**Servo motor for parcel-sorting lines**

**Who and why**
- A public postal operator is renewing the belt-driven diverters in its sorting centres under a framework tender.
- It wants a self-cooled servo motor on standard interfaces, which its own fitters can swap and repair.
- Volume: 4,000 a year.

**Duty**
- 3.4 N m continuous at 3000 rpm; 14.4 N m peak for starts.
- Belt pull of 400 N at the middle of the key. Bearings last 15,000 h at that pull.
- Horizontal axes; no holding brake.
- Paper dust and splashes: IP64, no fan.
- Full rating in air up to 40 °C; withstands -15 to 55 °C.

**Must fit**
- Steel machine plate: 80 j6 pilot, four M6 screws on a 100 mm circle, put in from the motor's side.
- Shaft end 14 k6 x 30, 5 x 5 x 20 key, M5 centre hole.
- Existing 400 V drives, which read EnDat 2.2 and trip at 110 °C winding temperature.
- One M23 hybrid cable for power, earth and signals. It must be able to leave to the front, the rear or one side.

**Limits**
- Motors sit side by side at 105 mm pitch.
- 230 mm behind the mounting face and 100 mm above the shaft axis, without the mating plug.
- 6.5 kg, so that one fitter can hold it in place.

**Position**
- Known at switch-on over at least 1,000 turns, with no homing run and no battery.
- The operator's workshop can change the position sensor without opening the rest of the motor.

**Cost**
- Works cost of €260 or less. The tender is judged mainly on price.

**Maker**
- A motor maker with its own machining, casting and press work.
- Its press frees one finished piece a stroke, and cannot hold 0.01 mm on a punched diameter.
- Hand labour for winding is scarce.

---

**What the mounting screws leave for the stator**

The mounting screws set the diameter. They sit 50 mm from the axis and go in from behind. An M6 head takes 5 mm of that and its clearance about 2, so on the diagonals the housing must stay within 43 mm. With a 4 mm wall, the stator stack can be 78 mm across. A wider frame would gain nothing there, so I make it 91.3 mm square, with a groove in each corner for screw and key. At 105 mm pitch that leaves almost 14 mm of air between motors.

Length follows from torque. With a 38.6 mm bore and about 16 kPa of shear in the gap, the stack needs 3.4 / (2π x 0.0193² x 16,000) = 0.09 m. Flange, winding heads, bearings, encoder and cover add 114 mm, so the motor is 204 mm long. An induction motor also heats its rotor, and I would trust it with half that shear. Its 180 mm stack would make 294 mm, so permanent magnets win.

A distributed winding would run smoothly, but its coils cross each other and need hands to lay and shape them. I choose twelve tooth coils and eight poles, which a needle can wind straight onto the teeth. Each coil has 59 turns of 0.56 mm wire, with four in series per phase. I estimate 90 V per 1000 rpm between phases, which gives √3 x 90 / 104.7 = 1.49 N m/A, or 3.4 N m at 2.3 A.

This combination cogs 24 times a turn. I split the rotor into four packs, each turned on by 3.75°, so that together they span one 15° cogging period. Two rods through the core set the angles. The 32 magnets are glued to flats, between nibs, under a 0.3 mm glass bandage. At 3000 rpm a 5.2 g magnet pulls outward with only 0.0052 x 0.017 x 314² = 9 N. The running gap is 0.5 mm.

**Getting rid of the heat**

Hot copper loses about 3 x 2.3² x 3.64 x 1.35 = 78 W, before iron losses. The four sides have 0.075 m². At 10 W/m²K and a 50 K rise they shed 37 W, so more than half must leave through the flange into the machine plate. The stack therefore needs close contact with aluminium, and I shrink it in.

Iron housings would conduct less and weigh too much: about 1.8 kg of aluminium would become 4.8 kg, taking the motor to 8.6 kg.

The interference is 0.06 to 0.09 mm, and 0.12 mm at -15 °C. The mean hoop stress is then 0.12 / 78 x 70,000 = 108 MPa. The thin necks behind the grooves see more; I estimate nearly 220 MPa, against a proof stress of 240 for 6061-T6. Heat works the other way: aluminium outgrows the steel by 0.06 mm after 70 K. A tab on every sheet, running in a groove of the housing, then holds the torque. The press can't keep the sheets to 0.01 mm from run to run, so the seat is bored to suit the sheets as measured.

**Belt pull and the encoder's gap**

The belt pulls 28.5 mm in front of the front bearing's centre, and the bearings are 142 mm apart. The front one carries 400 x 170.5 / 142 = 480 N, the rear one 80 N. A 6202 with a rating of 7.65 kN lasts (7650 / 480)³ million turns, about 22,000 h. The spring that loads it along the axis gives 150 N at most, under a third of the radial load, which doesn't shorten this in a bearing with C3 clearance. Bending in the 14.3 mm circlip groove is 400 x 23 / 287 = 32 MPa, or 128 with a notch factor of 4. Peak torque adds 25 MPa of shear, or 63 with a factor of 2.5. Together they make √(128² + 3 x 63²) = 168 MPa, and C45 endures about 250. The rotor's bow from the belt pull is about 0.01 mm in the 0.5 mm gap.

One bearing must locate the shaft. If it were the front one, 142 mm of aluminium and steel would grow apart by 0.11 mm over 70 K, over a third of the encoder's ±0.3 mm allowance. So the rear bearing locates, clamped by a sprung retainer, and the front outer ring slides. A wave washer loads it with 70 to 150 N over all tolerances. An O-ring round it seals the seat and stops creep.

The encoder is a bought inductive multiturn unit. It counts 4096 turns without a battery and sits directly under the rear cover.

**One cable, free to turn**

Separate power and signal connectors would be simpler to wire, but the site has one cable. I buy an M23 swivel receptacle. Its range of 300° covers front, rear and the outer side.

The leads need slack for the swivel and for loading the contact carrier from the front. The power leads run about once round a 37 mm guard neck in the rear housing, clear of the shaft, and this loop yields over 50 mm. Two windows in the bearing wall lead up to two ports. The second port lets a blunt hook lay the loop back before a plate closes it. A temperature sensor on one coil reports through the encoder. The earth lead has its own screw in the rear housing.

**Making 4,000 a year to a price**

Price decides the housings. A die-cast stator housing would need a large tool, and 1° of draft over 124.5 mm is 2.2 mm a side to bore away. Extruded profile brings the corner grooves and the tab's groove with it, and the rear housing's profile brings the cable windows. Each is sawn, turned and drilled.

The front flange has blind pockets and thick sections, so it is a gravity die casting in A356. The thin rear cover is pressure die cast, and the blanking plate is zinc. Stator and rotor sheets, 720,000 of each a year, are plain 0.5 mm M400-50A. One die for both would save steel, but this press frees only one piece a stroke, so each has its own. The retainer is laser cut, since 4,000 a year hardly repay a die.

Slot liners are PET and wedges phenolic laminate. Both suit the drive's 110 °C trip, but not a hotter winding.

**Order of assembly**

The stack is lined, wound, wedged, connected and varnished, then dropped into the hot housing from the rear. The rotor goes through the rear bearing, gets its circlip, and enters the stator with the rear housing. The front flange follows, then connector, plate, encoder and cover. All eight M4 screws that hold the ends lie outside the O-rings, so none needs a seal.

To change the encoder, the workshop takes off the cover, two plugs, one M5 and three M4 screws. The drive must then learn the commutation angle again.

**Check against the brief**

- 3.4 N m at 3000 rpm in 40 °C air: to be tested on a steel plate. The wire carries 2.3 / 0.246 = 9.3 A/mm², which is high without a fan. Before release I must work out whether the winding stays below 110 °C, with iron losses and warm neighbours at 105 mm.
- 14.4 N m peak: to be tested, at about 10.6 A. The winding's inductance limits it to roughly 2000 rpm on 400 V. I ask the buyer whether a start needs it above that speed.
- Belt pull and 15,000 h: met by calculation for fatigue, at about 22,000 h; the grease's life in a warm motor is to be tested.
- IP64: to be tested. The shaft's exit relies on the front bearing's contact seals. A seat for a 15 x 24 x 5 oil seal is there, left empty.
- -15 to 55 °C: to be tested at the cold end, where the housing's necks have little margin. Their stress is only estimated, and must be calculated in full before the housing is released. At 55 °C, at rest, growth takes 0.03 mm of the fit's 0.06, so the stack stays tight.
- No fan, no brake: met. The shaft coasts when current is cut. So that the belt can't catch a hand, a stop must let the drive brake the shaft to rest first, and no motor is released to run on a diverter without that. How long it runs on after a mains failure has to be measured, to settle whether the diverter's guard needs a lock.
- Pitch: met, at 91.3 mm plus a 0.2 mm label, under 105.
- Length: met, at 204 mm, or 209 mm with the capped connector turned to the rear, of 230.
- Height: met, at 87 mm above the axis, of 100.
- Mass: met, at 5.6 kg of 6.5.
- Screw circle, pilot, shaft end, key and centre hole: met, at 100 mm, 80 j6, 14 k6 x 30, 5 x 5 x 20 and M5. The rear housing's corners cover the M6 screws from behind, so screws and a short hex key go in from the side. Lower limits of -0.009 mm on the pilot and 0 on the shaft end would be easier to hold, but they lie 2 µm below j6's and 1 µm below k6's. I therefore keep to the standard's, -0.007 and +0.001 mm, which leaves only 11 µm to work in on the shaft end.
- Drive and cable: the drive is met, as the encoder speaks EnDat 2.2 and the winding gives 3 x 90 = 270 V at 3000 rpm, under 400. The cable is met to the front and rear. To the side, missed within a row: at 105 mm pitch under 40 mm is left to the next motor's connector, so only the end motor can use that exit. The connector can't point straight across the blanking plate. Turned 30° from the side toward the rear, all connectors in a row clear each other: their axes then lie 105 x sin 30° = 52 mm apart, and the barrels are 27 mm thick. I ask the buyer, and the connector's release waits for the answer: will that slant do within a row?
- Position at switch-on and encoder change: met, with 4096 turns for 1,000, and only the cover to open.
- Works cost: not costed. Parts and labour must be priced against the €260 before the tender. Extruded housings, plain sheet and needle-wound coils serve it.

design.py (build123d, millimetres) builds the pieces and their assembly, and ends with product, the parts list, where each made piece names the folder of its shop programs. Its other words: bodies: what moves as one, the first standing still; joins: how the copies of a body hold; joints: a tree, each at 0 in the pose drawn; holds_by: the pair that keeps a setting, or hand, or load; flexible: thin and springy; stops: copies that meet at the end of a range; cables: drawn only; order: each copy with the way it comes from, and how far; show: about six seconds of the product at work; stands: false if it is held, hung or bolted down; mounted: what a wall, door or bench holds; in_place: wound, tied or threaded where it sits; yearly: how many are made in a year; spec: the ratings, loads, sizes and flows of such a product; drives: what moves each axis; tolerances: datums, sizes and fits that matter, by piece. Part 1 of 2:

FILE: design.py
"""Self-cooled synchronous servo motor, 91 mm frame: 8 poles, 12 tooth coils, 3.4 N m at 3000 rpm, one hybrid connector."""
import math

from build123d import *

# Pieces on the shaft's axis have z toward the rear and y up; a station (_AT) counts from the mounting face.

# Frame
FRAME = 91.3
FLANGE_T = 11
FLANGE_CORNER_R = 10
HOUSING_L = 124.5
REAR_L = 63
COVER_T = 5.5
REAR_AT = FLANGE_T + HOUSING_L
COVER_AT = REAR_AT + REAR_L
LENGTH = COVER_AT + COVER_T
HALF = FRAME / 2
GROOVE_FLANK = 28.1  # axis to the flanks of the corner grooves
GROOVE_ROOT_R = 8
GROOVE_LIP_R = 3
REAR_CORNER_D = 106
REAR_EDGE_R = 1
LEAD_IN = 0.5
EDGE_BREAK = 0.3

# Mounting face, DIN 42948 form A 120: four holes for M6 on a 100 circle
MOUNT_CIRCLE_D = 100
MOUNT_HOLE_D = 6.6

# Its pilot 80 j6 and the nose inside it
PILOT_D = 80
PILOT_H = 3
PILOT_BORE_D = 70
RELIEF_D = 83
RELIEF_DEPTH = 0.3
NOSE_ROOT_D = 44.4
NOSE_TOP_D = 42
NOSE_AT, RECESS_AT = 1, 2.5  # both lie behind the shaft's shoulder, so that a hub seats clear of them
SEAL_SEAT_D, SEAL_SEAT_L = 24, 5  # H8, for the optional oil seal DIN 3760 15 x 24 x 5 (IP65), set flush

# Inside of the flange
POCKET_FLOOR_AT = 7
HUB_D, HUB_END_D = 44, 41
POCKET_D = 73
RIB_COUNT = 6
RIB_T = 3
POCKET_CORNER_R = 3
CAST_DRAFT = 3
CAST_R = 1.5

# Spigots, each with an O-ring
REGISTER_D, REGISTER_L = 81, 6
SPIGOT_L = 5
SPIGOT_PLAY = 0.03
SPIGOT_END_AT = FLANGE_T + SPIGOT_L
CORD = 1.5
GLAND_DEPTH = 1.15
GLAND_W = 2.1
GLAND_LAND = 1.6  # shoulder to groove
MOUTH_L, MOUTH_W = 0.9, 0.4  # lead-in for an O-ring

# Screws: coarse pitch, clearance hole, depth of thread, depth of drilling
PITCH = {2.5: 0.45, 3: 0.5, 4: 0.7, 5: 0.8}
CLEAR = {2.5: 2.9, 3: 3.4, 4: 4.5, 5: 5.5}
THREAD_DEPTH = {2.5: 6.5, 3: 8, 4: 11, 5: 13}
DRILL_DEPTH = {2.5: 8, 3: 10, 4: 13.5, 5: 16}

# Four M4 screws and a pin hold each end to the stator housing
TIE_X, TIE_Y = 40, 23
TIE_SPOTS = [(x, y) for y in (TIE_Y, -TIE_Y) for x in (-TIE_X, TIE_X)]
TIE_BORE_D = 8
FLANGE_SCREW_L = 16
FLANGE_BORE_DEPTH = 4.4
REAR_SCREW_L = 50
REAR_BORE_DEPTH = 22.5
PIN_SPOT = (TIE_Y, -TIE_X)  # clocking pin at each end of the stator housing
PIN_DEPTH = 6
PIN_SOCKET_D = 3.3
PIN_SOCKET_DEPTH = 5

# Bearings 6202-2RS and their retainers
BEARING_BORE, BEARING_D, BEARING_W = 15, 35, 11
INNER_RING_D = 21.4
OUTER_RING_BORE = 29
REAR_BEARING_AT = 150
WAVE_D, WAVE_BORE, WAVE_T, WAVE_H = 34, 27, 0.5, 1.7  # it spreads as it is pressed, and stays free in the bearing's seat
WAVE_PRESS = 0.3  # it is 3 high when free, and is drawn this far into the outer ring
SHIM_D, SHIM_BORE, SHIM_T = 34.8, 25, 0.3  # DIN 988 25 x 35, outside d12
SPRING_SEAT_AT = NOSE_AT + SEAL_SEAT_L
FRONT_BEARING_AT = SPRING_SEAT_AT + SHIM_T + WAVE_H
HUB_END_AT = FRONT_BEARING_AT + BEARING_W
SEAT_RING_AT = FRONT_BEARING_AT + BEARING_W / 2
SEAT_GLAND_D = 37.5  # its O-ring seals the sliding outer ring and keeps it from creeping
BALL_D = 6
BEARING_EDGE = 0.6
LIP_SUNK, LIP_T = 0.4, 0.8
CLIP_AT = REAR_BEARING_AT + BEARING_W
RETAINER_D, RETAINER_BORE, RETAINER_T = 49.6, 30, 2
RETAINER_CIRCLE_D, RETAINER_SCREW_ANGLE, RETAINER_SCREW_L = 42, 90, 8
RETAINER_ROOM_D = 50
RETAINER_NIP = 0.2  # the rear bearing stands so far out of its seat, and the retainer clamps it without play

# Shaft circlip DIN 471 15 x 1
EXTERNAL_CIRCLIP_T = 1  # ring thickness
EXTERNAL_CIRCLIP_LUG = 3.6  # height of the lugs, across the ring
EXTERNAL_CIRCLIP_B = 2.2  # ring's width opposite the gap
EXTERNAL_CIRCLIP_HOLE = 1.7  # plier holes
EXTERNAL_CIRCLIP_WIDE = 3.4  # width of a lug, along the ring
EXTERNAL_CIRCLIP_GROOVE = 14.3  # groove diameter
EXTERNAL_CIRCLIP_GAP = 3.3  # gap between the lugs, fitted
SHAFT_GROOVE_W = 1.1

# Spring pin ISO 8752 3 x 10 and lock washer DIN 127 B 4
SPRING_PIN_D = 3  # nominal diameter: that of the drilled hole
SPRING_PIN_L = 10  # length
SPRING_PIN_WALL = 0.6  # wall thickness
SPRING_PIN_CHAMFER = 0.6  # length of the tapered ends
SPRING_PIN_SLOT = 0.36  # slot width, fitted
SPRING_WASHER_OD = 7.6  # outer diameter, greatest
SPRING_WASHER_S = 0.9  # thickness, pressed flat
SPRING_WASHER_B = 1.5  # width of the section

# Stator
SLOTS = 12
SHEET_T = 0.5
STACK_L = 90
SHEETS = round(STACK_L / SHEET_T)
STACK_AT = 28
STACK_END_AT = STACK_AT + STACK_L
STACK_SEAT_D, STACK_SHOULDER_D = 78, 76.4
STACK_SHRINK = 0.06  # 0.09 at most, and 0.12 in frost: the housing's necks stay elastic
TAB_W, TAB_TIP = 4, 39.8  # on each sheet; it clocks the stack on its way in, and backs up the shrink fit when hot
TAB_WAY_W, TAB_WAY_FLOOR, TAB_WAY_R = 4.4, 40.1, 0.5  # extruded; it ends under the registers
STATOR_BORE_D = 38.6
TOOTH_W = 7
SLOT_MOUTH_W = 2.2
SLOT_NEAR, SLOT_FAR = 21, 34.5  # axis to the slot's shoulders and to its floor
SLOT_R = 1
PUNCH_R = 0.25
PEG_COUNT = 3
PEG_CIRCLE_D = 72
PEG_HOLE_D = 2
PEG_D, PEG_L = 1.8, 2.5
LINER_T, LINER_PLAY = 0.25, 0.05
LINED_TOOTH_W = TOOTH_W + 2 * (LINER_T + LINER_PLAY)
CREEPAGE = 3  # from the wire over any insulation to the iron, at least
LINER_OVER = CREEPAGE  # past each end of the stack
LINER_L = STACK_L + 2 * LINER_OVER
WEDGE_T, WEDGE_PLAY = 2.8, 0.03  # it fills the slot's neck, and laps both edges of the liner
INSULATOR_D = 75.2  # the stub of its gate clears the shoulder
INSULATOR_BORE_D = 39.6
INSULATOR_H = 10
INSULATOR_WALL = 1.6
SADDLE_H = LINER_OVER + 1.5  # over the tooth's end
SADDLE_R = 1.4
SADDLE_CORE, SADDLE_CORE_AT = (11, 3.4, 2.6), 28.5  # cored out from the stack's side
POST_W, POST_H = TOOTH_W + 0.2, 8
RIM_NEAR = SLOT_FAR + 0.2  # twelve-sided inside of the wall round the winding head
MOULD_DRAFT = 1
BOARD_PEG_D = 1.4
COIL_NEAR, COIL_FAR = 23.8, 33.2  # along the tooth; the wire begins a creepage distance behind the liner's edge
NEEDLE_GAP = 2
WIRE_D = 0.56
TURNS, COIL_OHMS = 59, 0.91  # 90 V per 1000 rpm and 7.3 ohm between two phases; 3.4 N m at 2.3 A, about 14.4 at 10.6 A
TAIL_R, TAIL_SPREAD = 31.5, 5
BOARD_D, BOARD_BORE_D, BOARD_T = 75, 40, 1.6
BOARD_AT = STACK_END_AT + INSULATOR_H
BOARD_PEG_R = RIM_NEAR + 1
BOARD_PEG_HOLE_D = 1.6
TAIL_HOLE_D = 0.9
SENSOR_D, SENSOR_L = 3, 10  # over its two sleeves
SENSOR_R, SENSOR_ANGLE = COIL_NEAR + SENSOR_D / 2, 60  # across the head of one coil, the last of phase W before the star point
SENSOR_TAIL = 4  # from the tooth's middle to its lead
SENSOR_NOTCH_D, SENSOR_NOTCH_ANGLE = 11, 38
LEAD_PAD_R = 22.7
LEAD_PAD_ANGLES = (105, 120, 135)  # U, V, W
LEAD_HOLE_D = 1.4
LEAD_D, LEAD_PITCH = 1.9, 2
STRAP_R, STRAP_ANGLE = 27.2, 165  # a cable tie holds the phase leads on the board
STRAP_W, STRAP_T, STRAP_SPAN, STRAP_HEAD, STRAP_HOLE_D = 2.5, 1, 7.2, (3.5, 4.5, 3.5), 3

# Rotor
POLES = 8
CORE_FLATS = 31
NIB_H, MAGNET_PLAY = 0.8, 0.1  # a nib at each corner of the core seats the magnets, and stops those of the next pack
CORE_BORE_D = 20
CORE_PRESS = 0.04  # the seat has a straight knurl, whose crests stand another 0.2 over and take the torque
MAGNET_D = 37
MAGNET_W = 11.6
MAGNETS_IN_ROW = 4
PACK_L = STACK_L / MAGNETS_IN_ROW  # the core is one pack of sheets for each ring of magnets
MAGNET_L = 22
SKEW_STEP = 360 / math.lcm(SLOTS, POLES) / MAGNETS_IN_ROW  # each pack is turned on by this, and their cogging cancels
PACK_TURN = 360 / POLES + SKEW_STEP  # from pack to pack, which brings the next pair of holes onto the two rods
ROD_D, ROD_L, ROD_HOLE_D, ROD_CIRCLE_D = 2, STACK_L - 1, 2.1, 25.5
BANDAGE_T = 0.3
END_RING_T = 2.5
END_RING_HUB_D, END_RING_L = 26, 6

# Shaft: end DIN 748 14 k6 x 30, key DIN 6885 A 5 x 5 x 20, centre hole DIN 332 M5
SHAFT_END_D, SHAFT_END_L = 14, 30
KEY_W, KEY_L, KEYWAY_DEPTH = 5, 20, 3
KEYWAY_W = KEY_W - 0.02  # P9, a tight seat
KEY_AT = -SHAFT_END_L / 2
CENTRE_SINK_D = 8
SHOULDER_D = 19
COLLAR_D, COLLAR_L = 23, 2
STUB_D = 12.7  # for the encoder's blind hollow hub
STUB_AT = CLIP_AT + 3
SHAFT_TAIL_AT = 175

# Inside of the rear housing
LEAD_ROOM_D = 72
GUARD_D = 37  # a neck round the shaft, which keeps the loop of the leads off it
WALL_AT = REAR_BEARING_AT - 3
WALL_BORE_D = 30
ENCODER_AT = 169
ENCODER_D = 65
ENCODER_REGISTER_L = 2.5
ENCODER_ROOM_D = 78
WINDOW_W = 13
WINDOW_LOW, WINDOW_HIGH = 23.5, 27  # heights of its two centres
EARTH_SPOT = (-29, 0)
EARTH_ANGLE = 280
EARTH_RING_D, EARTH_RING_BORE, EARTH_RING_T = 8, 4.3, 0.75
EARTH_L, EARTH_NECK_W = 12, 2.8
EARTH_BARREL_D, EARTH_BARREL_BORE, EARTH_BARREL_L = 3.3, 2.1, 5
SHORT_SCREW_L = 10  # earth terminal and encoder

# Ports on top: M23 flange 25.8 square, screws on a 28 circle
PORT_X = 14
PORT_AT = REAR_AT + 17.5
PORT_D, PORT_DEPTH = 17, 20
FOOT_W = 25.8
FOOT_CORNER_R = 2.8
FOOT_T = 2.4
FOOT_CIRCLE_D = 28
FOOT_SCREW_L = 8
FOOT_SCREW_PITCH = FOOT_CIRCLE_D * math.cos(math.radians(45))
SCOOP_R = 3
PORT_RING_BORE = 19
PORT_GLAND_BORE, PORT_GLAND_D = 18.4, 22.8
PLATE_H = 5
PLATE_BEVEL, PLATE_DRAFT = 1.4, 2
PLATE_POCKET_D, PLATE_POCKET_DEPTH, PLATE_POCKET_R = 15.6, 2.8, 1
MARK_X, MARK_AT, MARK_D = 24.5, REAR_AT + 2.5, 2.5  # small blind hole beside the blanking plate
MARK_DEPTH = 3

# Cover
COVER_CIRCLE_D = 95
COVER_SCREW_L = 12
COVER_SINK_D = 7.2
COVER_SCREW_SUNK = 0.24
COVER_EDGE = 0.4
COVER_DRAFT = 1
COVER_PLATE_T = 3
COVER_POCKET_D = 71.6

# Encoder
ENCODER_FLANGE_T = 3.5
ENCODER_BODY_D, ENCODER_L = 56, 22
ENCODER_CIRCLE_D = 57
ENCODER_SCREW_ANGLE = 30
ENCODER_EDGE = 2
ENCODER_HUB_D, ENCODER_HUB_OUT, ENCODER_HUB_FLOOR = 18, 3, 7
DISC_D, DISC_AT, DISC_T, DISC_GAP = 49, 2, 2, 0.5  # the scale disc, and its air gap to the scanning board
DRIVER_HOLE_D, DRIVER_HOLE_L = 11, 6
CENTRE_SCREW_L = 16
SIGNAL_PLUG = (13, 6, 9)
SENSOR_PLUG = (6, 6, 9)
PLUG_Y = 10
NOTCH_W, NOTCH_FLOOR, NOTCH_R = 12, 28.2, 1  # cable notches, which pass a plug or the signal insert
SOCKET_DEPTH, PLUG_PRESS, PLUG_KEY = 2, 0.04, 1.2

# Swivel connector, M23 x 1 hybrid: z up from the housing, y along the barrel
BLOCK_H = 9.8
NECK_D, NECK_H = 24, 12.6
SWIVEL_D, SWIVEL_BORE_D, SWIVEL_FOOT = 19, 15, 3
SWIVEL_RANGE = (-60, 240)
STOP_LUG_ANGLE = 20
ELBOW_STEM_D = 26
BARREL_H = 26.5
BODY_D, BODY_L = 27.4, 24.5
BACK_R = 15.5
FLUTE_R = 1.3  # a flute down each side of the back lets a T8 blade through to the screw under it
CHEEK = [(11.7, -8.6), (13.8, -4)]
LEDGE, LEDGE_R = 1, 13.1  # the crest ends short of the back, on an arc
HEEL = (3, 2.8, 4.5)
CREST_H, CREST_W = 41.3, 11
BARREL_COLLAR_D = 24.6
BARREL_RING_AT, BARREL_RING_BORE = 26, 24.5
FLAT_AT, FLAT_SIZE, FLAT_DEPTH = 13, (8, 13), 1.1
SEAM_W = 0.3
SEAM_LINE = [(14.5, 13.5), (-4, 33), (-9, 33)]
LATCH_AT, LATCH_W = 20.5, 4.5
DIMPLES, DIMPLE_DEPTH = [(-8, 3.5), (-0.5, 3.5), (19, 2.5)], 0.7  # along the crest: place, diameter
CREST_SEAM_AT = 2.5
WIRE_ROOM_BACK = 7.5
THREAD_D, THREAD_FROM, THREAD_END = 23, 34.7, 43
THREAD_RELIEF, THREAD_GAPS, THREAD_GAP_W = 2.2, 3, 7  # the thread is cut away three times, for a quick-lock plug
NOSE_D, NOSE_END = 21.6, 48.4
CARRIER_D, CARRIER_FROM, CARRIER_END = 19.6, 18, 52.5  # with its contacts, under the cap
CARRIER_FLOOR, CARRIER_WALL, CARRIER_KEY_L = 18, 1, 3.5
CHAMBER_L, CHAMBER_PLAY = 9, 0.1  # each crimp lies deep in a chamber of its own: 5.5 of air and creepage or more from a phase to any metal
SHROUD_T = 0.8  # a tube round the signal insert, which stands out past the pins
CONTACT_AT = CARRIER_FROM + CHAMBER_L
CONTACT_D, CONTACT_L, CONTACT_SHANK_D, CONTACT_SHANK_L = 2, 18, 2.6, 7
CRIMP_D, CRIMP_L = 3.2, 2
INSERT_PRESS = 0.03  # of contacts, signal insert and carrier in their seats
CONTACT_R, CONTACT_ANGLES = 6.8, (-15, -90, -165, 120)  # U, V, W, earth
SIGNAL_D, SIGNAL_COLLAR_D, SIGNAL_COLLAR_L = 7.6, 8.4, 3
CAP_D, CAP_FROM, CAP_END = 24.4, 28, 56
CAP_RIM_D, CAP_RIM_T = 27.4, 1.5
CAP_BORE = THREAD_D - 0.08  # it grips the crests of the thread
SLEEVE_D, SLEEVE_BORE, SLEEVE_L, SLEEVE_BELOW = 13, 11.9, 16, 4  # binds the leads where they twist

LABEL, LABEL_CORNER_R = (60, 36, 0.2), 2

ON_BASE = (Align.CENTER, Align.CENTER, Align.MIN)
UNDER = (Align.CENTER, Align.CENTER, Align.MAX)
TAN_HALF_SLOT = math.tan(math.radians(180 / SLOTS))
COS_HALF_SLOT = math.cos(math.radians(180 / SLOTS))


def polar(radius, angle):
    return radius * math.cos(math.radians(angle)), radius * math.sin(math.radians(angle))


def turned(x, y, angle):
    cos, sin = polar(1, angle)
    return x * cos - y * sin, x * sin + y * cos


def facing_front(z):
    """A plane at z whose normal points to the front, with y still up."""
    return Plane((0, 0, z), x_dir=(-1, 0, 0), z_dir=(0, 0, -1))


def half_section(points):
    """The face that a turned shape is revolved from, through points (diameter, z)."""
    with BuildSketch(Plane.XZ) as section:
        with BuildLine():
            Polyline([(d / 2, z) for d, z in points], close=True)
        make_face()
    return section.sketch


def tapped_hole(size):
    """A blind tapped hole, at each current location."""
    Cylinder((size - PITCH[size]) / 2, DRILL_DEPTH[size], align=UNDER, mode=Mode.SUBTRACT)
    Cylinder(size / 2, THREAD_DEPTH[size], align=UNDER, mode=Mode.SUBTRACT)


def spigot_points(register_d, root, way):
    """Outline of a spigot from its shoulder at root to its tip, with the O-ring's groove."""
    d, floor = register_d - SPIGOT_PLAY, register_d - 2 * GLAND_DEPTH
    steps = [(d, 0), (d, GLAND_LAND), (floor, GLAND_LAND), (floor, GLAND_LAND + GLAND_W), (d, GLAND_LAND + GLAND_W),
             (d, SPIGOT_L - LEAD_IN), (d - 2 * LEAD_IN, SPIGOT_L)]
    return [(across, root + way * along) for across, along in steps]


def housing_outline():
    """The stator housing's section: a square with a groove in each corner, for the mounting bolts' key."""
    with BuildSketch() as outline:
        Rectangle(FRAME, FRAME)
        with GridLocations(2 * GROOVE_FLANK + FRAME, 2 * GROOVE_FLANK + FRAME, 2, 2):
            RectangleRounded(FRAME, FRAME, GROOVE_ROOT_R, mode=Mode.SUBTRACT)
        fillet([v for v in outline.vertices() if max(abs(v.X), abs(v.Y)) > HALF - 0.01], GROOVE_LIP_R)
    return outline.sketch


def rear_outline():
    """The eight-sided section of rear housing and cover: four flats and four arcs."""
    with BuildSketch() as outline:
        Rectangle(FRAME, FRAME)
        Circle(REAR_CORNER_D / 2, mode=Mode.INTERSECT)
        fillet(outline.vertices(), REAR_EDGE_R)
    return outline.sketch


def window_outline():
    """Two cable windows through the bearing wall, one under each port."""
    with BuildSketch() as windows:
        with Locations(*[(x, (WINDOW_LOW + WINDOW_HIGH) / 2) for x in (-PORT_X, PORT_X)]):
            SlotCenterToCenter(WINDOW_HIGH - WINDOW_LOW, WINDOW_W, rotation=90)
    return windows.sketch


def tab_way_outline():
    """The groove along the stator housing's bore, at -x, that the stack's tab runs in."""
    with BuildSketch() as way:
        RectangleRounded(TAB_WAY_FLOOR, TAB_WAY_W, TAB_WAY_R, align=(Align.MAX, Align.CENTER))
    return way.sketch


def slot_half_width(along):
    """Half the width of a stator slot, so far from the axis: its flanks are those of two parallel teeth."""
    return along * TAN_HALF_SLOT - TOOTH_W / 2 / COS_HALF_SLOT


def slot_corners():
    """One stator slot about +x, as corners (x, y, radius); its mouth runs into the bore."""
    side = [(STATOR_BORE_D / 2 - 1, SLOT_MOUTH_W / 2, 0), (SLOT_NEAR, SLOT_MOUTH_W / 2, PUNCH_R),
            (SLOT_NEAR, slot_half_width(SLOT_NEAR), PUNCH_R), (SLOT_FAR, slot_half_width(SLOT_FAR), SLOT_R)]
    return [(x, -y, r) for x, y, r in side] + side[::-1]


def slot_outline():
    corners = slot_corners()
    with BuildSketch() as slot:
        Polygon(*[(x, y) for x, y, r in corners], align=None)
        for x, y, r in corners:
            if r:
                fillet(slot.vertices().sort_by_distance((x, y, 0))[0], r)
    return slot.sketch


def coil_build(along):
    """How thick a coil is wound, so far along its tooth; the needle's way stays free in the middle of the slot."""
    return along * TAN_HALF_SLOT - NEEDLE_GAP / 2 / COS_HALF_SLOT - LINED_TOOTH_W / 2


# ---------------------------------------------------------------- housing

def housing_bore_points():
    """Front register, stack seat with its shoulder, and rear register, as (diameter, z)."""
    seat_from, seat_to = STACK_AT - FLANGE_T, STACK_END_AT - FLANGE_T + 1
    return [(REGISTER_D + 2 * MOUTH_W, 0), (REGISTER_D, MOUTH_L), (REGISTER_D, REGISTER_L), (STACK_SHOULDER_D, REGISTER_L),
            (STACK_SHOULDER_D, seat_from), (STACK_SEAT_D, seat_from), (STACK_SEAT_D, seat_to),
            (REGISTER_D, seat_to + 4), (REGISTER_D, HOUSING_L - MOUTH_L), (REGISTER_D + 2 * MOUTH_W, HOUSING_L)]


def make_stator_housing():
    with BuildPart() as housing:
        extrude(housing_outline(), amount=HOUSING_L)
        extrude(tab_way_outline(), amount=HOUSING_L, mode=Mode.SUBTRACT)
        revolve(half_section([(0, 0), *housing_bore_points(), (0, HOUSING_L)]), Axis.Z, mode=Mode.SUBTRACT)
        for end in (facing_front(0), Plane.XY.offset(HOUSING_L)):
            with Locations(end), Locations(*TIE_SPOTS):
                tapped_hole(4)
        with Locations((*PIN_SPOT, 0), (*PIN_SPOT, HOUSING_L)):
            Hole(SPRING_PIN_D / 2, PIN_DEPTH)
    return housing.part


def flange_pockets(beyond=5):
    """The cored pockets between the flange's hub, rim and ribs; they run on past the hub's end."""
    grow = beyond * math.tan(math.radians(CAST_DRAFT))
    with BuildPart() as pockets:
        with BuildSketch(Plane.XY.offset(SPIGOT_END_AT + beyond)) as mouths:
            Circle(POCKET_D / 2 + grow)
            Circle(HUB_D / 2 - grow, mode=Mode.SUBTRACT)
            with PolarLocations(0, RIB_COUNT):
                Rectangle(POCKET_D, RIB_T - 2 * grow, align=(Align.MIN, Align.CENTER), mode=Mode.SUBTRACT)
            fillet(mouths.vertices(), POCKET_CORNER_R)
        extrude(amount=POCKET_FLOOR_AT - SPIGOT_END_AT - beyond, taper=CAST_DRAFT)
        fillet(pockets.edges().group_by(Axis.Z)[0], CAST_R)
    return pockets.part


def flange_recess(stock=0):
    """The hollow inside the pilot ring, with the nose on its floor; as cast, the nose carries stock."""
    lean, flank = math.tan(math.radians(2 * CAST_DRAFT)), (NOSE_ROOT_D - NOSE_TOP_D) / 2 / (RECESS_AT - NOSE_AT)
    with BuildSketch(Plane.XZ) as section:
        Polygon((0, NOSE_AT - stock), (0, -2 * PILOT_H), (PILOT_BORE_D / 2 + lean * PILOT_H, -2 * PILOT_H), (PILOT_BORE_D / 2 - lean * (PILOT_H + RECESS_AT), RECESS_AT),
                (NOSE_ROOT_D / 2, RECESS_AT), (NOSE_TOP_D / 2 - flank * stock, NOSE_AT - stock), align=None)
        fillet(section.vertices().sort_by(Axis.Y)[-2:], CAST_R)
    return section.sketch


def flange_bore_points():
    """From the hub's end forward: bearing seat and seal seat, as (diameter, z)."""
    return [(BEARING_D + 2 * LEAD_IN, HUB_END_AT), (BEARING_D, HUB_END_AT - LEAD_IN), (BEARING_D, SPRING_SEAT_AT), (SEAL_SEAT_D, SPRING_SEAT_AT),
            (SEAL_SEAT_D, NOSE_AT + LEAD_IN), (SEAL_SEAT_D + 2 * LEAD_IN, NOSE_AT)]


def make_front_flange():
    with BuildPart() as flange:
        with BuildSketch():
            RectangleRounded(FRAME, FRAME, FLANGE_CORNER_R)
        extrude(amount=FLANGE_T)
        chamfer(flange.edges().group_by(Axis.Z)[0] + flange.edges().group_by(Axis.Z)[-1], EDGE_BREAK)
        with BuildSketch():
            Circle(RELIEF_D / 2)
            Circle(PILOT_D / 2, mode=Mode.SUBTRACT)
        extrude(amount=RELIEF_DEPTH, mode=Mode.SUBTRACT)
        revolve(half_section([  # pilot in front, spigot and hub behind
            (0, -PILOT_H), (PILOT_D - 2 * LEAD_IN, -PILOT_H), (PILOT_D, LEAD_IN - PILOT_H), (PILOT_D, FLANGE_T),
            *spigot_points(REGISTER_D, FLANGE_T, 1), (HUB_END_D, SPIGOT_END_AT), (HUB_END_D, HUB_END_AT), (0, HUB_END_AT)]), Axis.Z)
        revolve(flange_recess(), Axis.Z, mode=Mode.SUBTRACT)
        add(flange_pockets(), mode=Mode.SUBTRACT)
        revolve(half_section([(0, HUB_END_AT), *flange_bore_points(), (0, NOSE_AT)]), Axis.Z, mode=Mode.SUBTRACT)
        with Locations((0, 0, SEAT_RING_AT)):
            Cylinder(SEAT_GLAND_D / 2, GLAND_W, mode=Mode.SUBTRACT)
        with PolarLocations(MOUNT_CIRCLE_D / 2, 4, 45):
            Hole(MOUNT_HOLE_D / 2)
        with Locations(facing_front(0)), Locations(*TIE_SPOTS):
            CounterBoreHole(CLEAR[4] / 2, TIE_BORE_D / 2, FLANGE_BORE_DEPTH)
        with Locations((*PIN_SPOT, FLANGE_T)):
            Hole(PIN_SOCKET_D / 2, PIN_SOCKET_DEPTH)
    return flange.part


def corner_break_points():
    """The broken edge of the rear housing's corners, which stand free over the grooves, as (diameter, z)."""
    return [(REAR_CORNER_D - 2 * EDGE_BREAK, 0), (REAR_CORNER_D + 2 * EDGE_BREAK, 2 * EDGE_BREAK)]


def lead_room_points():
    """The ring-shaped hollow in the rear housing's front, between its spigot and its guard, as (diameter, z)."""
    c, wall = EDGE_BREAK, WALL_AT - REAR_AT
    return [(LEAD_ROOM_D + 2 * c, -SPIGOT_L), (LEAD_ROOM_D, c - SPIGOT_L), (LEAD_ROOM_D, wall), (GUARD_D, wall), (GUARD_D, c - SPIGOT_L), (GUARD_D - 2 * c, -SPIGOT_L)]


def guard_bore_points():
    """The shaft's way in, as (diameter, z)."""
    return [(WALL_BORE_D + 2 * LEAD_IN, -SPIGOT_L), (WALL_BORE_D, LEAD_IN - SPIGOT_L)]


def encoder_room_points():
    """From the rear face inward: encoder room, encoder register, the retainer's room and the bearing seat, as (diameter, z)."""
    seat, floor, encoder = REAR_BEARING_AT - REAR_AT, CLIP_AT - RETAINER_NIP - REAR_AT, ENCODER_AT - REAR_AT
    room = encoder + ENCODER_REGISTER_L
    return [(ENCODER_ROOM_D + 2 * MOUTH_W, REAR_L), (ENCODER_ROOM_D, REAR_L - MOUTH_L), (ENCODER_ROOM_D, room), (ENCODER_D + 2 * LEAD_IN, room),
            (ENCODER_D, room - LEAD_IN), (ENCODER_D, encoder), (RETAINER_ROOM_D + 2 * EDGE_BREAK, encoder), (RETAINER_ROOM_D, encoder - EDGE_BREAK), (RETAINER_ROOM_D, floor),
            (BEARING_D + 2 * LEAD_IN, floor), (BEARING_D, floor - LEAD_IN), (BEARING_D, seat), (WALL_BORE_D, seat)]


def make_rear_housing():
    wall, encoder = WALL_AT - REAR_AT, ENCODER_AT - REAR_AT
    top = Plane((0, HALF, 0), x_dir=(-1, 0, 0), z_dir=(0, 1, 0))
    with BuildPart() as housing:
        extrude(rear_outline(), amount=REAR_L)
        revolve(half_section([*corner_break_points(), (corner_break_points()[-1][0], 0)]), Axis.Z, mode=Mode.SUBTRACT)
        revolve(half_section([(0, 0), *spigot_points(REGISTER_D, 0, -1), (0, -SPIGOT_L)]), Axis.Z)
        revolve(half_section([(0, -SPIGOT_L), *guard_bore_points(), *encoder_room_points()[::-1], (0, REAR_L)]), Axis.Z, mode=Mode.SUBTRACT)
        revolve(half_section(lead_room_points()), Axis.Z, mode=Mode.SUBTRACT)
        extrude(window_outline(), amount=REAR_L, both=True, mode=Mode.SUBTRACT)
        with Locations(top), Locations((-PORT_X, PORT_AT - REAR_AT), (PORT_X, PORT_AT - REAR_AT)):
            Hole(PORT_D / 2, PORT_DEPTH)
            with PolarLocations(FOOT_CIRCLE_D / 2, 4, 45):
                tapped_hole(2.5)
        with Locations(top), Locations((-MARK_X, MARK_AT - REAR_AT)):
            Hole(MARK_D / 2, MARK_DEPTH)
        with Locations(Plane.XY.offset(REAR_L)):
            with Locations(*TIE_SPOTS):
                CounterBoreHole(CLEAR[4] / 2, TIE_BORE_D / 2, REAR_BORE_DEPTH)
            with PolarLocations(COVER_CIRCLE_D / 2, 4, 45):
                tapped_hole(3)
        with Locations(Plane.XY.offset(encoder)), PolarLocations(ENCODER_CIRCLE_D / 2, 3, ENCODER_SCREW_ANGLE):
            tapped_hole(4)
        with Locations((0, 0, CLIP_AT - RETAINER_NIP - REAR_AT)), PolarLocations(RETAINER_CIRCLE_D / 2, 3, RETAINER_SCREW_ANGLE):
            tapped_hole(3)
        with Locations(facing_front(wall)), Locations((-EARTH_SPOT[0], EARTH_SPOT[1])):
            tapped_hole(4)
        with Locations((*PIN_SPOT, 0)):
            Hole(PIN_SOCKET_D / 2, PIN_SOCKET_DEPTH)
    return housing.part


def cover_plate():
    """The cover's plate, with draft on its rim and a broken outer edge."""
    with BuildPart() as plate:
        extrude(rear_outline(), amount=COVER_T, taper=COVER_DRAFT)
        chamfer(plate.edges().group_by(Axis.Z)[-1], COVER_EDGE)
    return plate.part


def cover_pocket():
    floor = COVER_T - COVER_PLATE_T
    slope = (floor + 2 * SPIGOT_L) * math.tan(math.radians(CAST_DRAFT))
    with BuildSketch(Plane.XZ) as section:
        Polygon((0, -2 * SPIGOT_L), (COVER_POCKET_D / 2, -2 * SPIGOT_L), (COVER_POCKET_D / 2 - slope, floor), (0, floor), align=None)
        fillet(section.vertices().sort_by_distance((COVER_POCKET_D / 2, floor, 0))[0], CAST_R)
    return section.sketch


def make_rear_cover():
    with BuildPart() as cover:
        add(cover_plate())
        revolve(half_section([(0, 0), *spigot_points(ENCODER_ROOM_D, 0, -1), (0, -SPIGOT_L)]), Axis.Z)
        revolve(cover_pocket(), Axis.Z, mode=Mode.SUBTRACT)
        with Locations(Plane.XY.offset(COVER_T)), PolarLocations(COVER_CIRCLE_D / 2, 4, 45):
            CounterSinkHole(CLEAR[3] / 2, COVER_SINK_D / 2, counter_sink_angle=90)
    return cover.part


def corner_scoops():
    """The four open corner pockets that the heads of the port screws lie in."""
    with BuildSketch() as scoops:
        pitch = FOOT_SCREW_PITCH - 2 * SCOOP_R + FOOT_W / 2
        with GridLocations(pitch, pitch, 2, 2):
            RectangleRounded(FOOT_W / 2, FOOT_W / 2, SCOOP_R)
    return scoops.sketch


def port_ring_groove():
    draft = 0.2
    return half_section([(PORT_GLAND_BORE - draft, 0), (PORT_GLAND_BORE, GLAND_DEPTH), (PORT_GLAND_D, GLAND_DEPTH), (PORT_GLAND_D + draft, 0)])


def make_blanking_plate():
    with BuildPart() as plate:
        with BuildSketch():
            RectangleRounded(FOOT_W, FOOT_W, FOOT_CORNER_R)
        extrude(amount=PLATE_H, taper=PLATE_DRAFT)
        chamfer(plate.edges().group_by(Axis.Z)[-1], PLATE_BEVEL)
        extrude(Plane.XY.offset(FOOT_T) * corner_scoops(), amount=PLATE_H - FOOT_T, taper=-2 * PLATE_DRAFT, mode=Mode.SUBTRACT)
        revolve(port_ring_groove(), Axis.Z, mode=Mode.SUBTRACT)
        with BuildSketch():
            Circle(PLATE_POCKET_D / 2)
        extrude(amount=PLATE_POCKET_DEPTH, taper=2 * CAST_DRAFT, mode=Mode.SUBTRACT)
        fillet(plate.edges().filter_by_position(Axis.Z, PLATE_POCKET_DEPTH - 0.01, PLATE_POCKET_DEPTH + 0.01).filter_by(lambda edge: edge.is_closed), PLATE_POCKET_R)
        with PolarLocations(FOOT_CIRCLE_D / 2, 4, 45):
            Hole(CLEAR[2.5] / 2)
    return plate.part


def make_rating_label():
    with BuildPart() as label:
        with BuildSketch():
            RectangleRounded(LABEL[0], LABEL[1], LABEL_CORNER_R)
        extrude(amount=LABEL[2])
    return label.part


# ---------------------------------------------------------------- stator

def make_stator_lamination():
    slot = slot_outline()
    with BuildPart() as lamination:
        with BuildSketch():
            Circle((STACK_SEAT_D + STACK_SHRINK) / 2)
            RectangleRounded(TAB_TIP, TAB_W, PUNCH_R, align=(Align.MAX, Align.CENTER))
            Circle(STATOR_BORE_D / 2, mode=Mode.SUBTRACT)
            with PolarLocations(0, SLOTS, 180 / SLOTS):
                add(slot, mode=Mode.SUBTRACT)
            with PolarLocations(PEG_CIRCLE_D / 2, PEG_COUNT):
                Circle(PEG_HOLE_D / 2, mode=Mode.SUBTRACT)
        extrude(amount=SHEET_T)
    return lamination.part


def liner_corners():
    """The outside of a slot liner, from one lip round the slot's floor to the other."""
    side = [(along, slot_half_width(along) - LINER_PLAY / COS_HALF_SLOT) for along in (SLOT_NEAR + PUNCH_R + LINER_PLAY, SLOT_FAR - LINER_PLAY)]
    return [(x, -y) for x, y in side] + side[::-1]


def make_slot_liner():
    with BuildPart() as liner:
        with BuildSketch():
            with BuildLine():
                FilletPolyline(*liner_corners(), radius=SLOT_R)
                offset(amount=LINER_T, side=Side.LEFT, kind=Kind.INTERSECTION)
            make_face()
        extrude(amount=LINER_L, dir=(0, 0, 1))
    return liner.part


def wedge_corners():
    """A slot wedge's section, in the slot about +x: it lies on the teeth's shoulders, between the liner's legs."""
    near = SLOT_NEAR + LINER_PLAY
    side = [(along, slot_half_width(along) - (LINER_T + LINER_PLAY + WEDGE_PLAY) / COS_HALF_SLOT) for along in (near, near + WEDGE_T)]
    return [(x, -y) for x, y in side] + side[::-1]


def make_slot_wedge():
    with BuildPart() as wedge:
        with BuildSketch():
            Polygon(*wedge_corners(), align=None)
        extrude(amount=LINER_L)
    return wedge.part


def insulator_floor():
    """The part of an end insulator that lies on the stack, between the liners' ends."""
    slot = slot_outline()
    with BuildSketch() as floor:
        Circle(INSULATOR_D / 2)
        Circle(INSULATOR_BORE_D / 2, mode=Mode.SUBTRACT)
        with PolarLocations(0, SLOTS, 180 / SLOTS):
            add(slot, mode=Mode.SUBTRACT)
    return floor.sketch


def make_end_insulator():
    with BuildPart() as tooth:
        with BuildSketch(Plane.YZ.offset(COIL_NEAR - 0.3)) as saddle:  # the wire's bed over the tooth's end
            with Locations((0, (LINER_OVER + SADDLE_H) / 2)):
                Rectangle(LINED_TOOTH_W, SADDLE_H - LINER_OVER)
            fillet(saddle.vertices().group_by(Axis.Y)[-1], SADDLE_R)
        extrude(amount=RIM_NEAR + 1 - COIL_NEAR)
        with BuildSketch(Plane.XY.offset(LINER_OVER)):  # post that keeps the coil off the rotor
            with Locations((COIL_NEAR - INSULATOR_WALL / 2, 0)):
                Rectangle(INSULATOR_WALL, POST_W)
        extrude(amount=POST_H - LINER_OVER, taper=MOULD_DRAFT)
    with BuildPart() as insulator:
        extrude(insulator_floor(), amount=LINER_OVER)
        with BuildSketch(Plane.XY.offset(LINER_OVER)):  # wall round the winding head, which carries the board
            Circle(INSULATOR_D / 2 - EDGE_BREAK)
        extrude(amount=INSULATOR_H - LINER_OVER, taper=MOULD_DRAFT)
        with BuildSketch(Plane.XY.offset(LINER_OVER)):
            RegularPolygon(RIM_NEAR, SLOTS, major_radius=False)
        extrude(amount=INSULATOR_H - LINER_OVER, taper=-MOULD_DRAFT, mode=Mode.SUBTRACT)
        with PolarLocations(0, SLOTS):
            add(tooth.part)
        with BuildSketch():
            with PolarLocations(SADDLE_CORE_AT, SLOTS):
                RectangleRounded(*SADDLE_CORE[:2], SLOT_R)
        extrude(amount=SADDLE_CORE[2], taper=2 * MOULD_DRAFT, mode=Mode.SUBTRACT)
        with PolarLocations(PEG_CIRCLE_D / 2, PEG_COUNT):
            Cylinder(PEG_D / 2, PEG_L, align=UNDER)
        with Locations((0, 0, INSULATOR_H)), PolarLocations(BOARD_PEG_R, PEG_COUNT, 180 / SLOTS):
            Cylinder(BOARD_PEG_D / 2, BOARD_T, align=ON_BASE)
    return insulator.part


def make_tooth_coil():
    """The wound pack on the tooth at +x, with its two ends; z = 0 is the middle of the stack."""
    wide, long = LINED_TOOTH_W, STACK_L + 2 * SADDLE_H
    with BuildPart() as coil:
        for along in (COIL_NEAR, COIL_FAR):
            build = coil_build(along)
            with BuildSketch(Plane.YZ.offset(along)):
                RectangleRounded(wide + 2 * build, long + 2 * build, SADDLE_R + build)
        loft(ruled=True)
        with BuildSketch(Plane.YZ):
            RectangleRounded(wide, long, SADDLE_R)
        extrude(amount=SLOT_FAR, mode=Mode.SUBTRACT)
        with Locations(*[(TAIL_R, side * TAIL_SPREAD / 2, long / 2 + 1) for side in (-1, 1)]):
            Cylinder(WIRE_D / 2, INSULATOR_H - SADDLE_H + BOARD_T, align=ON_BASE)
    return coil.part


def tail_spots():
    """Where the start and the end of each coil come through the board."""
    spread, radius = math.degrees(math.atan2(TAIL_SPREAD / 2, TAIL_R)), math.hypot(TAIL_R, TAIL_SPREAD / 2)
    return [[polar(radius, 360 * k / SLOTS + side * spread) for side in (-1, 1)] for k in range(SLOTS)]


def strap_spots():
    return [polar(STRAP_R + side * STRAP_SPAN / 2, STRAP_ANGLE) for side in (-1, 1)]


def make_connection_board():
    with BuildPart() as board:
        with BuildSketch():
            Circle(BOARD_D / 2)
            Circle(BOARD_BORE_D / 2, mode=Mode.SUBTRACT)
            with Locations(*[spot for ends in tail_spots() for spot in ends]):
                Circle(TAIL_HOLE_D / 2, mode=Mode.SUBTRACT)
            with Locations(*[polar(LEAD_PAD_R, angle) for angle in LEAD_PAD_ANGLES]):
                Circle(LEAD_HOLE_D / 2, mode=Mode.SUBTRACT)
            with PolarLocations(BOARD_PEG_R, PEG_COUNT, 180 / SLOTS):
                Circle(BOARD_PEG_HOLE_D / 2, mode=Mode.SUBTRACT)
            with Locations(*strap_spots()):
                Circle(STRAP_HOLE_D / 2, mode=Mode.SUBTRACT)
            with Locations(polar(BOARD_BORE_D / 2, SENSOR_NOTCH_ANGLE)):
                Circle(SENSOR_NOTCH_D / 2, mode=Mode.SUBTRACT)
        extrude(amount=BOARD_T)
    return board.part


def make_lead_tie():
    """Closed round the board and the three leads on it; x runs outward, and z = 0 is the board's underside."""
    wide, high = STRAP_SPAN - STRAP_T, BOARD_T + LEAD_PITCH
    with BuildPart() as tie:
        with BuildSketch(Plane.XZ):
            with Locations((0, high / 2)):
                RectangleRounded(wide + 2 * STRAP_T, high + 2 * STRAP_T, STRAP_T + EDGE_BREAK)
                RectangleRounded(wide, high, EDGE_BREAK, mode=Mode.SUBTRACT)
        extrude(amount=STRAP_W / 2, both=True)
        with Locations((wide / 2 + STRAP_HEAD[0] / 2, 0, BOARD_T)):
            Box(*STRAP_HEAD, align=ON_BASE)
    return tie.part


def make_temperature_sensor():
    with BuildPart() as sensor:
        Cylinder(SENSOR_D / 2, SENSOR_L, align=UNDER)
        fillet(sensor.edges().sort_by(Axis.Z)[0], SENSOR_D / 3)
    return sensor.part


# ---------------------------------------------------------------- rotor

def shaft_points():
    """The shaft's outline as (diameter, station), from the drive end to the encoder stub; a hub seats on the square shoulder at 0."""
    c, seat = LEAD_IN, CORE_BORE_D + CORE_PRESS
    collar, seat_end = STACK_AT - END_RING_L, STACK_END_AT + END_RING_L
    front_groove = FRONT_BEARING_AT - SHAFT_GROOVE_W
    return [
        (SHAFT_END_D - 4 * c, -SHAFT_END_L), (SHAFT_END_D, 2 * c - SHAFT_END_L), (SHAFT_END_D, 0),
        (BEARING_BORE, 0), (BEARING_BORE, front_groove), (EXTERNAL_CIRCLIP_GROOVE, front_groove),
        (EXTERNAL_CIRCLIP_GROOVE, FRONT_BEARING_AT), (BEARING_BORE, FRONT_BEARING_AT), (BEARING_BORE, FRONT_BEARING_AT + BEARING_W),
        (SHOULDER_D, FRONT_BEARING_AT + BEARING_W), (SHOULDER_D, collar - COLLAR_L), (COLLAR_D, collar - COLLAR_L), (COLLAR_D, collar),
        (seat, collar), (seat, seat_end), (SHOULDER_D, seat_end + 2), (SHOULDER_D, REAR_BEARING_AT),
        (BEARING_BORE, REAR_BEARING_AT), (BEARING_BORE, CLIP_AT), (EXTERNAL_CIRCLIP_GROOVE, CLIP_AT), (EXTERNAL_CIRCLIP_GROOVE, CLIP_AT + SHAFT_GROOVE_W),
        (BEARING_BORE, CLIP_AT + SHAFT_GROOVE_W), (BEARING_BORE, STUB_AT - c), (BEARING_BORE - 2 * c, STUB_AT),
        (STUB_D, STUB_AT), (STUB_D, SHAFT_TAIL_AT - c), (STUB_D - 2 * c, SHAFT_TAIL_AT)]


def make_shaft():
    with BuildPart() as shaft:
        revolve(half_section([(0, -SHAFT_END_L), *shaft_points(), (0, SHAFT_TAIL_AT)]), Axis.Z)
        with Locations(facing_front(-SHAFT_END_L), Plane.XY.offset(SHAFT_TAIL_AT)):
            tapped_hole(5)
            Cone(0, CENTRE_SINK_D / 2, CENTRE_SINK_D / 2 / math.tan(math.radians(30)), align=UNDER, mode=Mode.SUBTRACT)
        with BuildSketch(Plane.XZ.offset(SHAFT_END_D / 2 - KEYWAY_DEPTH)):
            with Locations((0, KEY_AT)):
                SlotOverall(KEY_L, KEYWAY_W, rotation=90)
        extrude(amount=KEYWAY_DEPTH, mode=Mode.SUBTRACT)
    return shaft.part


def core_corners():
    """The rotor core's outline: a seat for each magnet, between two nibs."""
    floor, side = CORE_FLATS / 2, (MAGNET_W + MAGNET_PLAY) / 2
    seat = [(floor + NIB_H, -side), (floor, -side), (floor, side), (floor + NIB_H, side)]
    return [turned(x, y, 360 * pole / POLES) for pole in range(POLES) for x, y in seat]


def rod_hole_spots():
    """One pair of holes for each pack."""
    return [polar(ROD_CIRCLE_D / 2, side - pack * PACK_TURN) for pack in range(MAGNETS_IN_ROW) for side in (0, 180)]


def make_rotor_lamination():
    with BuildPart() as lamination:
        with BuildSketch() as core:
            Polygon(*core_corners(), align=None)
            fillet(core.vertices(), PUNCH_R)
            Circle(CORE_BORE_D / 2, mode=Mode.SUBTRACT)
            with Locations(*rod_hole_spots()):
                Circle(ROD_HOLE_D / 2, mode=Mode.SUBTRACT)
        extrude(amount=SHEET_T)
    return lamination.part


def make_skew_rod():
    with BuildPart() as rod:
        Cylinder(ROD_D / 2, ROD_L, align=ON_BASE)
    return rod.part


def make_rotor_end_ring():
    c = EDGE_BREAK
    with BuildPart() as ring:
        revolve(half_section([
            (CORE_BORE_D + 2 * LEAD_IN, 0), (MAGNET_D, 0), (MAGNET_D, END_RING_T - c), (MAGNET_D - 2 * c, END_RING_T), (END_RING_HUB_D, END_RING_T),
            (END_RING_HUB_D, END_RING_L - c), (END_RING_HUB_D - 2 * c, END_RING_L), (CORE_BORE_D + 2 * LEAD_IN, END_RING_L),
            (CORE_BORE_D, END_RING_L - LEAD_IN), (CORE_BORE_D, LEAD_IN)]), Axis.Z)
    return ring.part


def make_magnet():
    """A bread-loaf magnet on the core's flat at +x; the finished rotor is magnetised north and south in turn."""
    with BuildPart() as magnet:
        with BuildSketch() as loaf:
            Circle(MAGNET_D / 2)
            with Locations((CORE_FLATS / 2, 0)):
                Rectangle(MAGNET_D, MAGNET_W, align=(Align.MIN, Align.CENTER), mode=Mode.INTERSECT)
            chamfer(loaf.vertices().group_by(Axis.X)[0], EDGE_BREAK)
        extrude(amount=MAGNET_L)
    return magnet.part


def make_ring(outside, bore, length):
    with BuildPart() as ring:
        with BuildSketch():
            Circle(outside / 2)
            Circle(bore / 2, mode=Mode.SUBTRACT)
        extrude(amount=length)
    return ring.part


def make_key():
    with BuildPart() as key:
        with BuildSketch():
            SlotOverall(KEY_L, KEY_W)
        extrude(amount=KEY_W)
        chamfer(key.edges().group_by(Axis.Z)[0] + key.edges().group_by(Axis.Z)[-1], EDGE_BREAK)
    return key.part


# ---------------------------------------------------------------- bearings and retainers

def make_bearing_inner_ring():
    with BuildPart() as ring:
        add(make_ring(INNER_RING_D, BEARING_BORE, BEARING_W))
        chamfer(ring.edges().filter_by(GeomType.CIRCLE).group_by(SortBy.RADIUS)[0], BEARING_EDGE)
        with Locations((0, 0, BEARING_W / 2)):  # raceway
            Torus((BEARING_BORE + BEARING_D) / 4, BALL_D / 2 + 0.01, mode=Mode.SUBTRACT)
    return ring.part


def make_bearing_outer_ring():
    """The outer ring with its two seals, whose lips run on the inner ring; the balls and their cage are one ring."""
    c, lip, w = BEARING_EDGE, INNER_RING_D + 0.02, BEARING_W
    near, far = LIP_SUNK, LIP_SUNK + LIP_T
    with BuildPart() as ring:
        revolve(half_section([
            (lip, near), (OUTER_RING_BORE, near), (OUTER_RING_BORE, 0), (BEARING_D - 2 * c, 0), (BEARING_D, c), (BEARING_D, w - c), (BEARING_D - 2 * c, w),
            (OUTER_RING_BORE, w), (OUTER_RING_BORE, w - near), (lip, w - near), (lip, w - far), (OUTER_RING_BORE, w - far), (OUTER_RING_BORE, far), (lip, far)]), Axis.Z)
        with Locations((0, 0, w / 2)):
            Torus((BEARING_BORE + BEARING_D) / 4, BALL_D / 2)
    return ring.part


def wave_edge(radius):
    rise = (WAVE_H + WAVE_PRESS - WAVE_T) / 2
    return Edge.make_spline([(*polar(radius, a), rise + rise * math.cos(math.radians(3 * a))) for a in range(0, 360, 10)], periodic=True)


def make_wave_washer():
    with BuildPart() as washer:
        extrude(Face.make_surface_from_curves(wave_edge(WAVE_BORE / 2), wave_edge(WAVE_D / 2)), amount=WAVE_T, dir=(0, 0, 1))
    return washer.part

def make_shaft_circlip():
    inner = EXTERNAL_CIRCLIP_GROOVE / 2  # it sits on the groove's floor
    across = EXTERNAL_CIRCLIP_GAP / 2 + EXTERNAL_CIRCLIP_WIDE / 2  # from the middle to a plier hole
    with BuildPart() as ring:
        with BuildSketch() as flat:
            with Locations((0, 0.2 * EXTERNAL_CIRCLIP_B)):
                Circle(inner + 0.8 * EXTERNAL_CIRCLIP_B)  # off centre: the ring thins towards its lugs
            with Locations((-across, -0.6 * inner), (across, -0.6 * inner)):
                Rectangle(EXTERNAL_CIRCLIP_WIDE, inner + EXTERNAL_CIRCLIP_LUG, align=(Align.CENTER, Align.MAX))
            Circle(inner + EXTERNAL_CIRCLIP_LUG, mode=Mode.INTERSECT)
            Circle(inner, mode=Mode.SUBTRACT)
            Rectangle(EXTERNAL_CIRCLIP_GAP, inner + 2 * EXTERNAL_CIRCLIP_LUG, align=(Align.CENTER, Align.MAX), mode=Mode.SUBTRACT)
            fillet(flat.vertices(), 0.15 * EXTERNAL_CIRCLIP_B)
            down = math.sqrt((inner + EXTERNAL_CIRCLIP_LUG - EXTERNAL_CIRCLIP_HOLE) ** 2 - across**2)
            with Locations((-across, -down), (across, -down)):
                Circle(EXTERNAL_CIRCLIP_HOLE / 2, mode=Mode.SUBTRACT)  # for the pliers
        extrude(amount=EXTERNAL_CIRCLIP_T)
    return ring.part


def make_bearing_retainer():
    with BuildPart() as retainer:
        add(make_ring(RETAINER_D, RETAINER_BORE, RETAINER_T))
        with PolarLocations(RETAINER_CIRCLE_D / 2, 3, RETAINER_SCREW_ANGLE):
            Hole(CLEAR[3] / 2)
    return retainer.part


def make_o_ring(bore):
    with BuildPart() as ring:
        Torus((bore + CORD) / 2, CORD / 2)
    return ring.part


def make_clocking_pin():
    with BuildPart() as pin:
        with Locations((0, 0, -SPRING_PIN_L / 2)):
            Cylinder(SPRING_PIN_D / 2, SPRING_PIN_L)
            chamfer(pin.edges().filter_by(GeomType.CIRCLE), SPRING_PIN_CHAMFER, 0.5 * SPRING_PIN_WALL)
            Cylinder(SPRING_PIN_D / 2 - SPRING_PIN_WALL, SPRING_PIN_L, mode=Mode.SUBTRACT)
        with Locations((0, -SPRING_PIN_D / 2, -SPRING_PIN_L / 2)):
            Box(SPRING_PIN_SLOT, SPRING_PIN_D, SPRING_PIN_L, mode=Mode.SUBTRACT)
    return pin.part


def make_lock_washer():
    with BuildPart() as washer:
        Cylinder(SPRING_WASHER_OD / 2, SPRING_WASHER_S, align=(Align.CENTER, Align.CENTER, Align.MIN))
        Cylinder(SPRING_WASHER_OD / 2 - SPRING_WASHER_B, 3 * SPRING_WASHER_S, mode=Mode.SUBTRACT)
        with Locations(Location((SPRING_WASHER_OD / 2, 0, SPRING_WASHER_S / 2), (30, 0, 0))):  # the slanting split
            Box(SPRING_WASHER_OD / 2, 0.12 * SPRING_WASHER_B + 0.1, 4 * SPRING_WASHER_S, mode=Mode.SUBTRACT)
    return washer.part


# ---------------------------------------------------------------- screws

def shank_points(size, length):
    return [(0, -length), (size - 1.2 * PITCH[size], -length), (size, 0.6 * PITCH[size] - length)]


def make_cap_screw(size, length):
    """ISO 4762."""
    head, key = {3: (5.5, 2.5), 4: (7, 3), 5: (8.5, 4)}[size]
    with BuildPart() as screw:
        revolve(half_section([*shank_points(size, length), (size, 0), (head, 0), (head, 0.9 * size), (head - 0.2 * size, size), (0, size)]), Axis.Z)
        with BuildSketch(Plane.XY.offset(size)):
            RegularPolygon(key / 2, 6, major_radius=False)
        extrude(amount=-0.55 * size, mode=Mode.SUBTRACT)
    return screw.part


def make_cover_screw():
    """ISO 10642 M3."""
    size, head, key = 3, 6.72, 2
    with BuildPart() as screw:
        revolve(half_section([*shank_points(size, COVER_SCREW_L), (size, (size - head) / 2), (head, 0), (0, 0)]), Axis.Z)
        with BuildSketch():
            RegularPolygon(key / 2, 6, major_radius=False)
        extrude(amount=-1.3, mode=Mode.SUBTRACT)
        Cone(0.9, 1.6, 0.4, align=UNDER, mode=Mode.SUBTRACT)
    return screw.part


def make_port_screw():
    """ISO 14583 M2.5, with a six-lobed T8 socket."""
    size, head, high, socket, lobe = 2.5, 5, 2.1, 2.4, 0.7
    with BuildPart() as screw:
        revolve(half_section([*shank_points(size, FOOT_SCREW_L), (size, 0), (head, 0), (head, high), (0, high)]), Axis.Z)
        fillet(screw.edges().sort_by(Axis.Z)[-1], 1.1)
        with BuildSketch(Plane.XY.offset(high)):
            Circle(socket / 2)
            with PolarLocations(socket / 2, 6):
                Circle(lobe / 2, mode=Mode.SUBTRACT)
        extrude(amount=-1, mode=Mode.SUBTRACT)
    return screw.part


# ---------------------------------------------------------------- encoder and earth

def plug_outline(size, tight=0.0):
    """A keyed plug's section: one corner is cut off."""
    with BuildSketch() as plug:
        Rectangle(size[0] - tight, size[1] - tight)
        chamfer(plug.vertices().sort_by(Axis((0, 0, 0), (1, 1, 0)))[0], PLUG_KEY)
    return plug.sketch


def make_encoder_body():
    bore, room = ENCODER_HUB_D + 2 * DISC_GAP, DISC_D + 2 * DISC_GAP
    near, far, floor = DISC_AT - DISC_GAP, DISC_AT + DISC_T + DISC_GAP, ENCODER_L - DRIVER_HOLE_L
    with BuildPart() as body:
        revolve(half_section([
            (bore, 0), (ENCODER_D - 2 * LEAD_IN, 0), (ENCODER_D - SPIGOT_PLAY, LEAD_IN), (ENCODER_D - SPIGOT_PLAY, ENCODER_FLANGE_T),
            (ENCODER_BODY_D, ENCODER_FLANGE_T), (ENCODER_BODY_D, ENCODER_L - ENCODER_EDGE), (ENCODER_BODY_D - 2 * ENCODER_EDGE, ENCODER_L),
            (DRIVER_HOLE_D, ENCODER_L), (DRIVER_HOLE_D, floor), (bore, floor), (bore, far), (room, far), (room, near), (bore, near)]), Axis.Z)
        with Locations(Plane.XY.offset(ENCODER_FLANGE_T)), PolarLocations(ENCODER_CIRCLE_D / 2, 3, ENCODER_SCREW_ANGLE):
            Hole(CLEAR[4] / 2)
            Cylinder(TIE_BORE_D / 2 + 0.2, ENCODER_L, align=ON_BASE, mode=Mode.SUBTRACT)
        with BuildSketch():  # cable notches in the flange, over the windows
            for x in (-PORT_X, PORT_X):
                with PolarLocations(NOTCH_FLOOR, 1, math.degrees(math.atan2(WINDOW_HIGH, x))):
                    RectangleRounded(NOTCH_W, NOTCH_W, NOTCH_R, align=(Align.MIN, Align.CENTER))
        extrude(amount=ENCODER_L, mode=Mode.SUBTRACT)
        for x, size in ((-PORT_X, SIGNAL_PLUG), (PORT_X, SENSOR_PLUG)):
            extrude(Pos(x, PLUG_Y, ENCODER_L) * plug_outline(size, PLUG_PRESS), amount=-SOCKET_DEPTH, mode=Mode.SUBTRACT)
    return body.part


def make_encoder_rotor():
    """Blind hollow hub with the scale disc."""
    floor = SHAFT_TAIL_AT - ENCODER_AT
    with BuildPart() as rotor:
        revolve(half_section([
            (STUB_D + 2 * LEAD_IN, -ENCODER_HUB_OUT), (ENCODER_HUB_D, -ENCODER_HUB_OUT), (ENCODER_HUB_D, DISC_AT), (DISC_D, DISC_AT), (DISC_D, DISC_AT + DISC_T),
            (ENCODER_HUB_D, DISC_AT + DISC_T), (ENCODER_HUB_D, floor + ENCODER_HUB_FLOOR), (CLEAR[5], floor + ENCODER_HUB_FLOOR), (CLEAR[5], floor),
            (STUB_D, floor), (STUB_D, LEAD_IN - ENCODER_HUB_OUT)]), Axis.Z)
    return rotor.part


def make_plug(size):
    with BuildPart() as plug:
        extrude(plug_outline(size), amount=size[2])
        chamfer(plug.edges().group_by(Axis.Z)[0], EDGE_BREAK)
    return plug.part
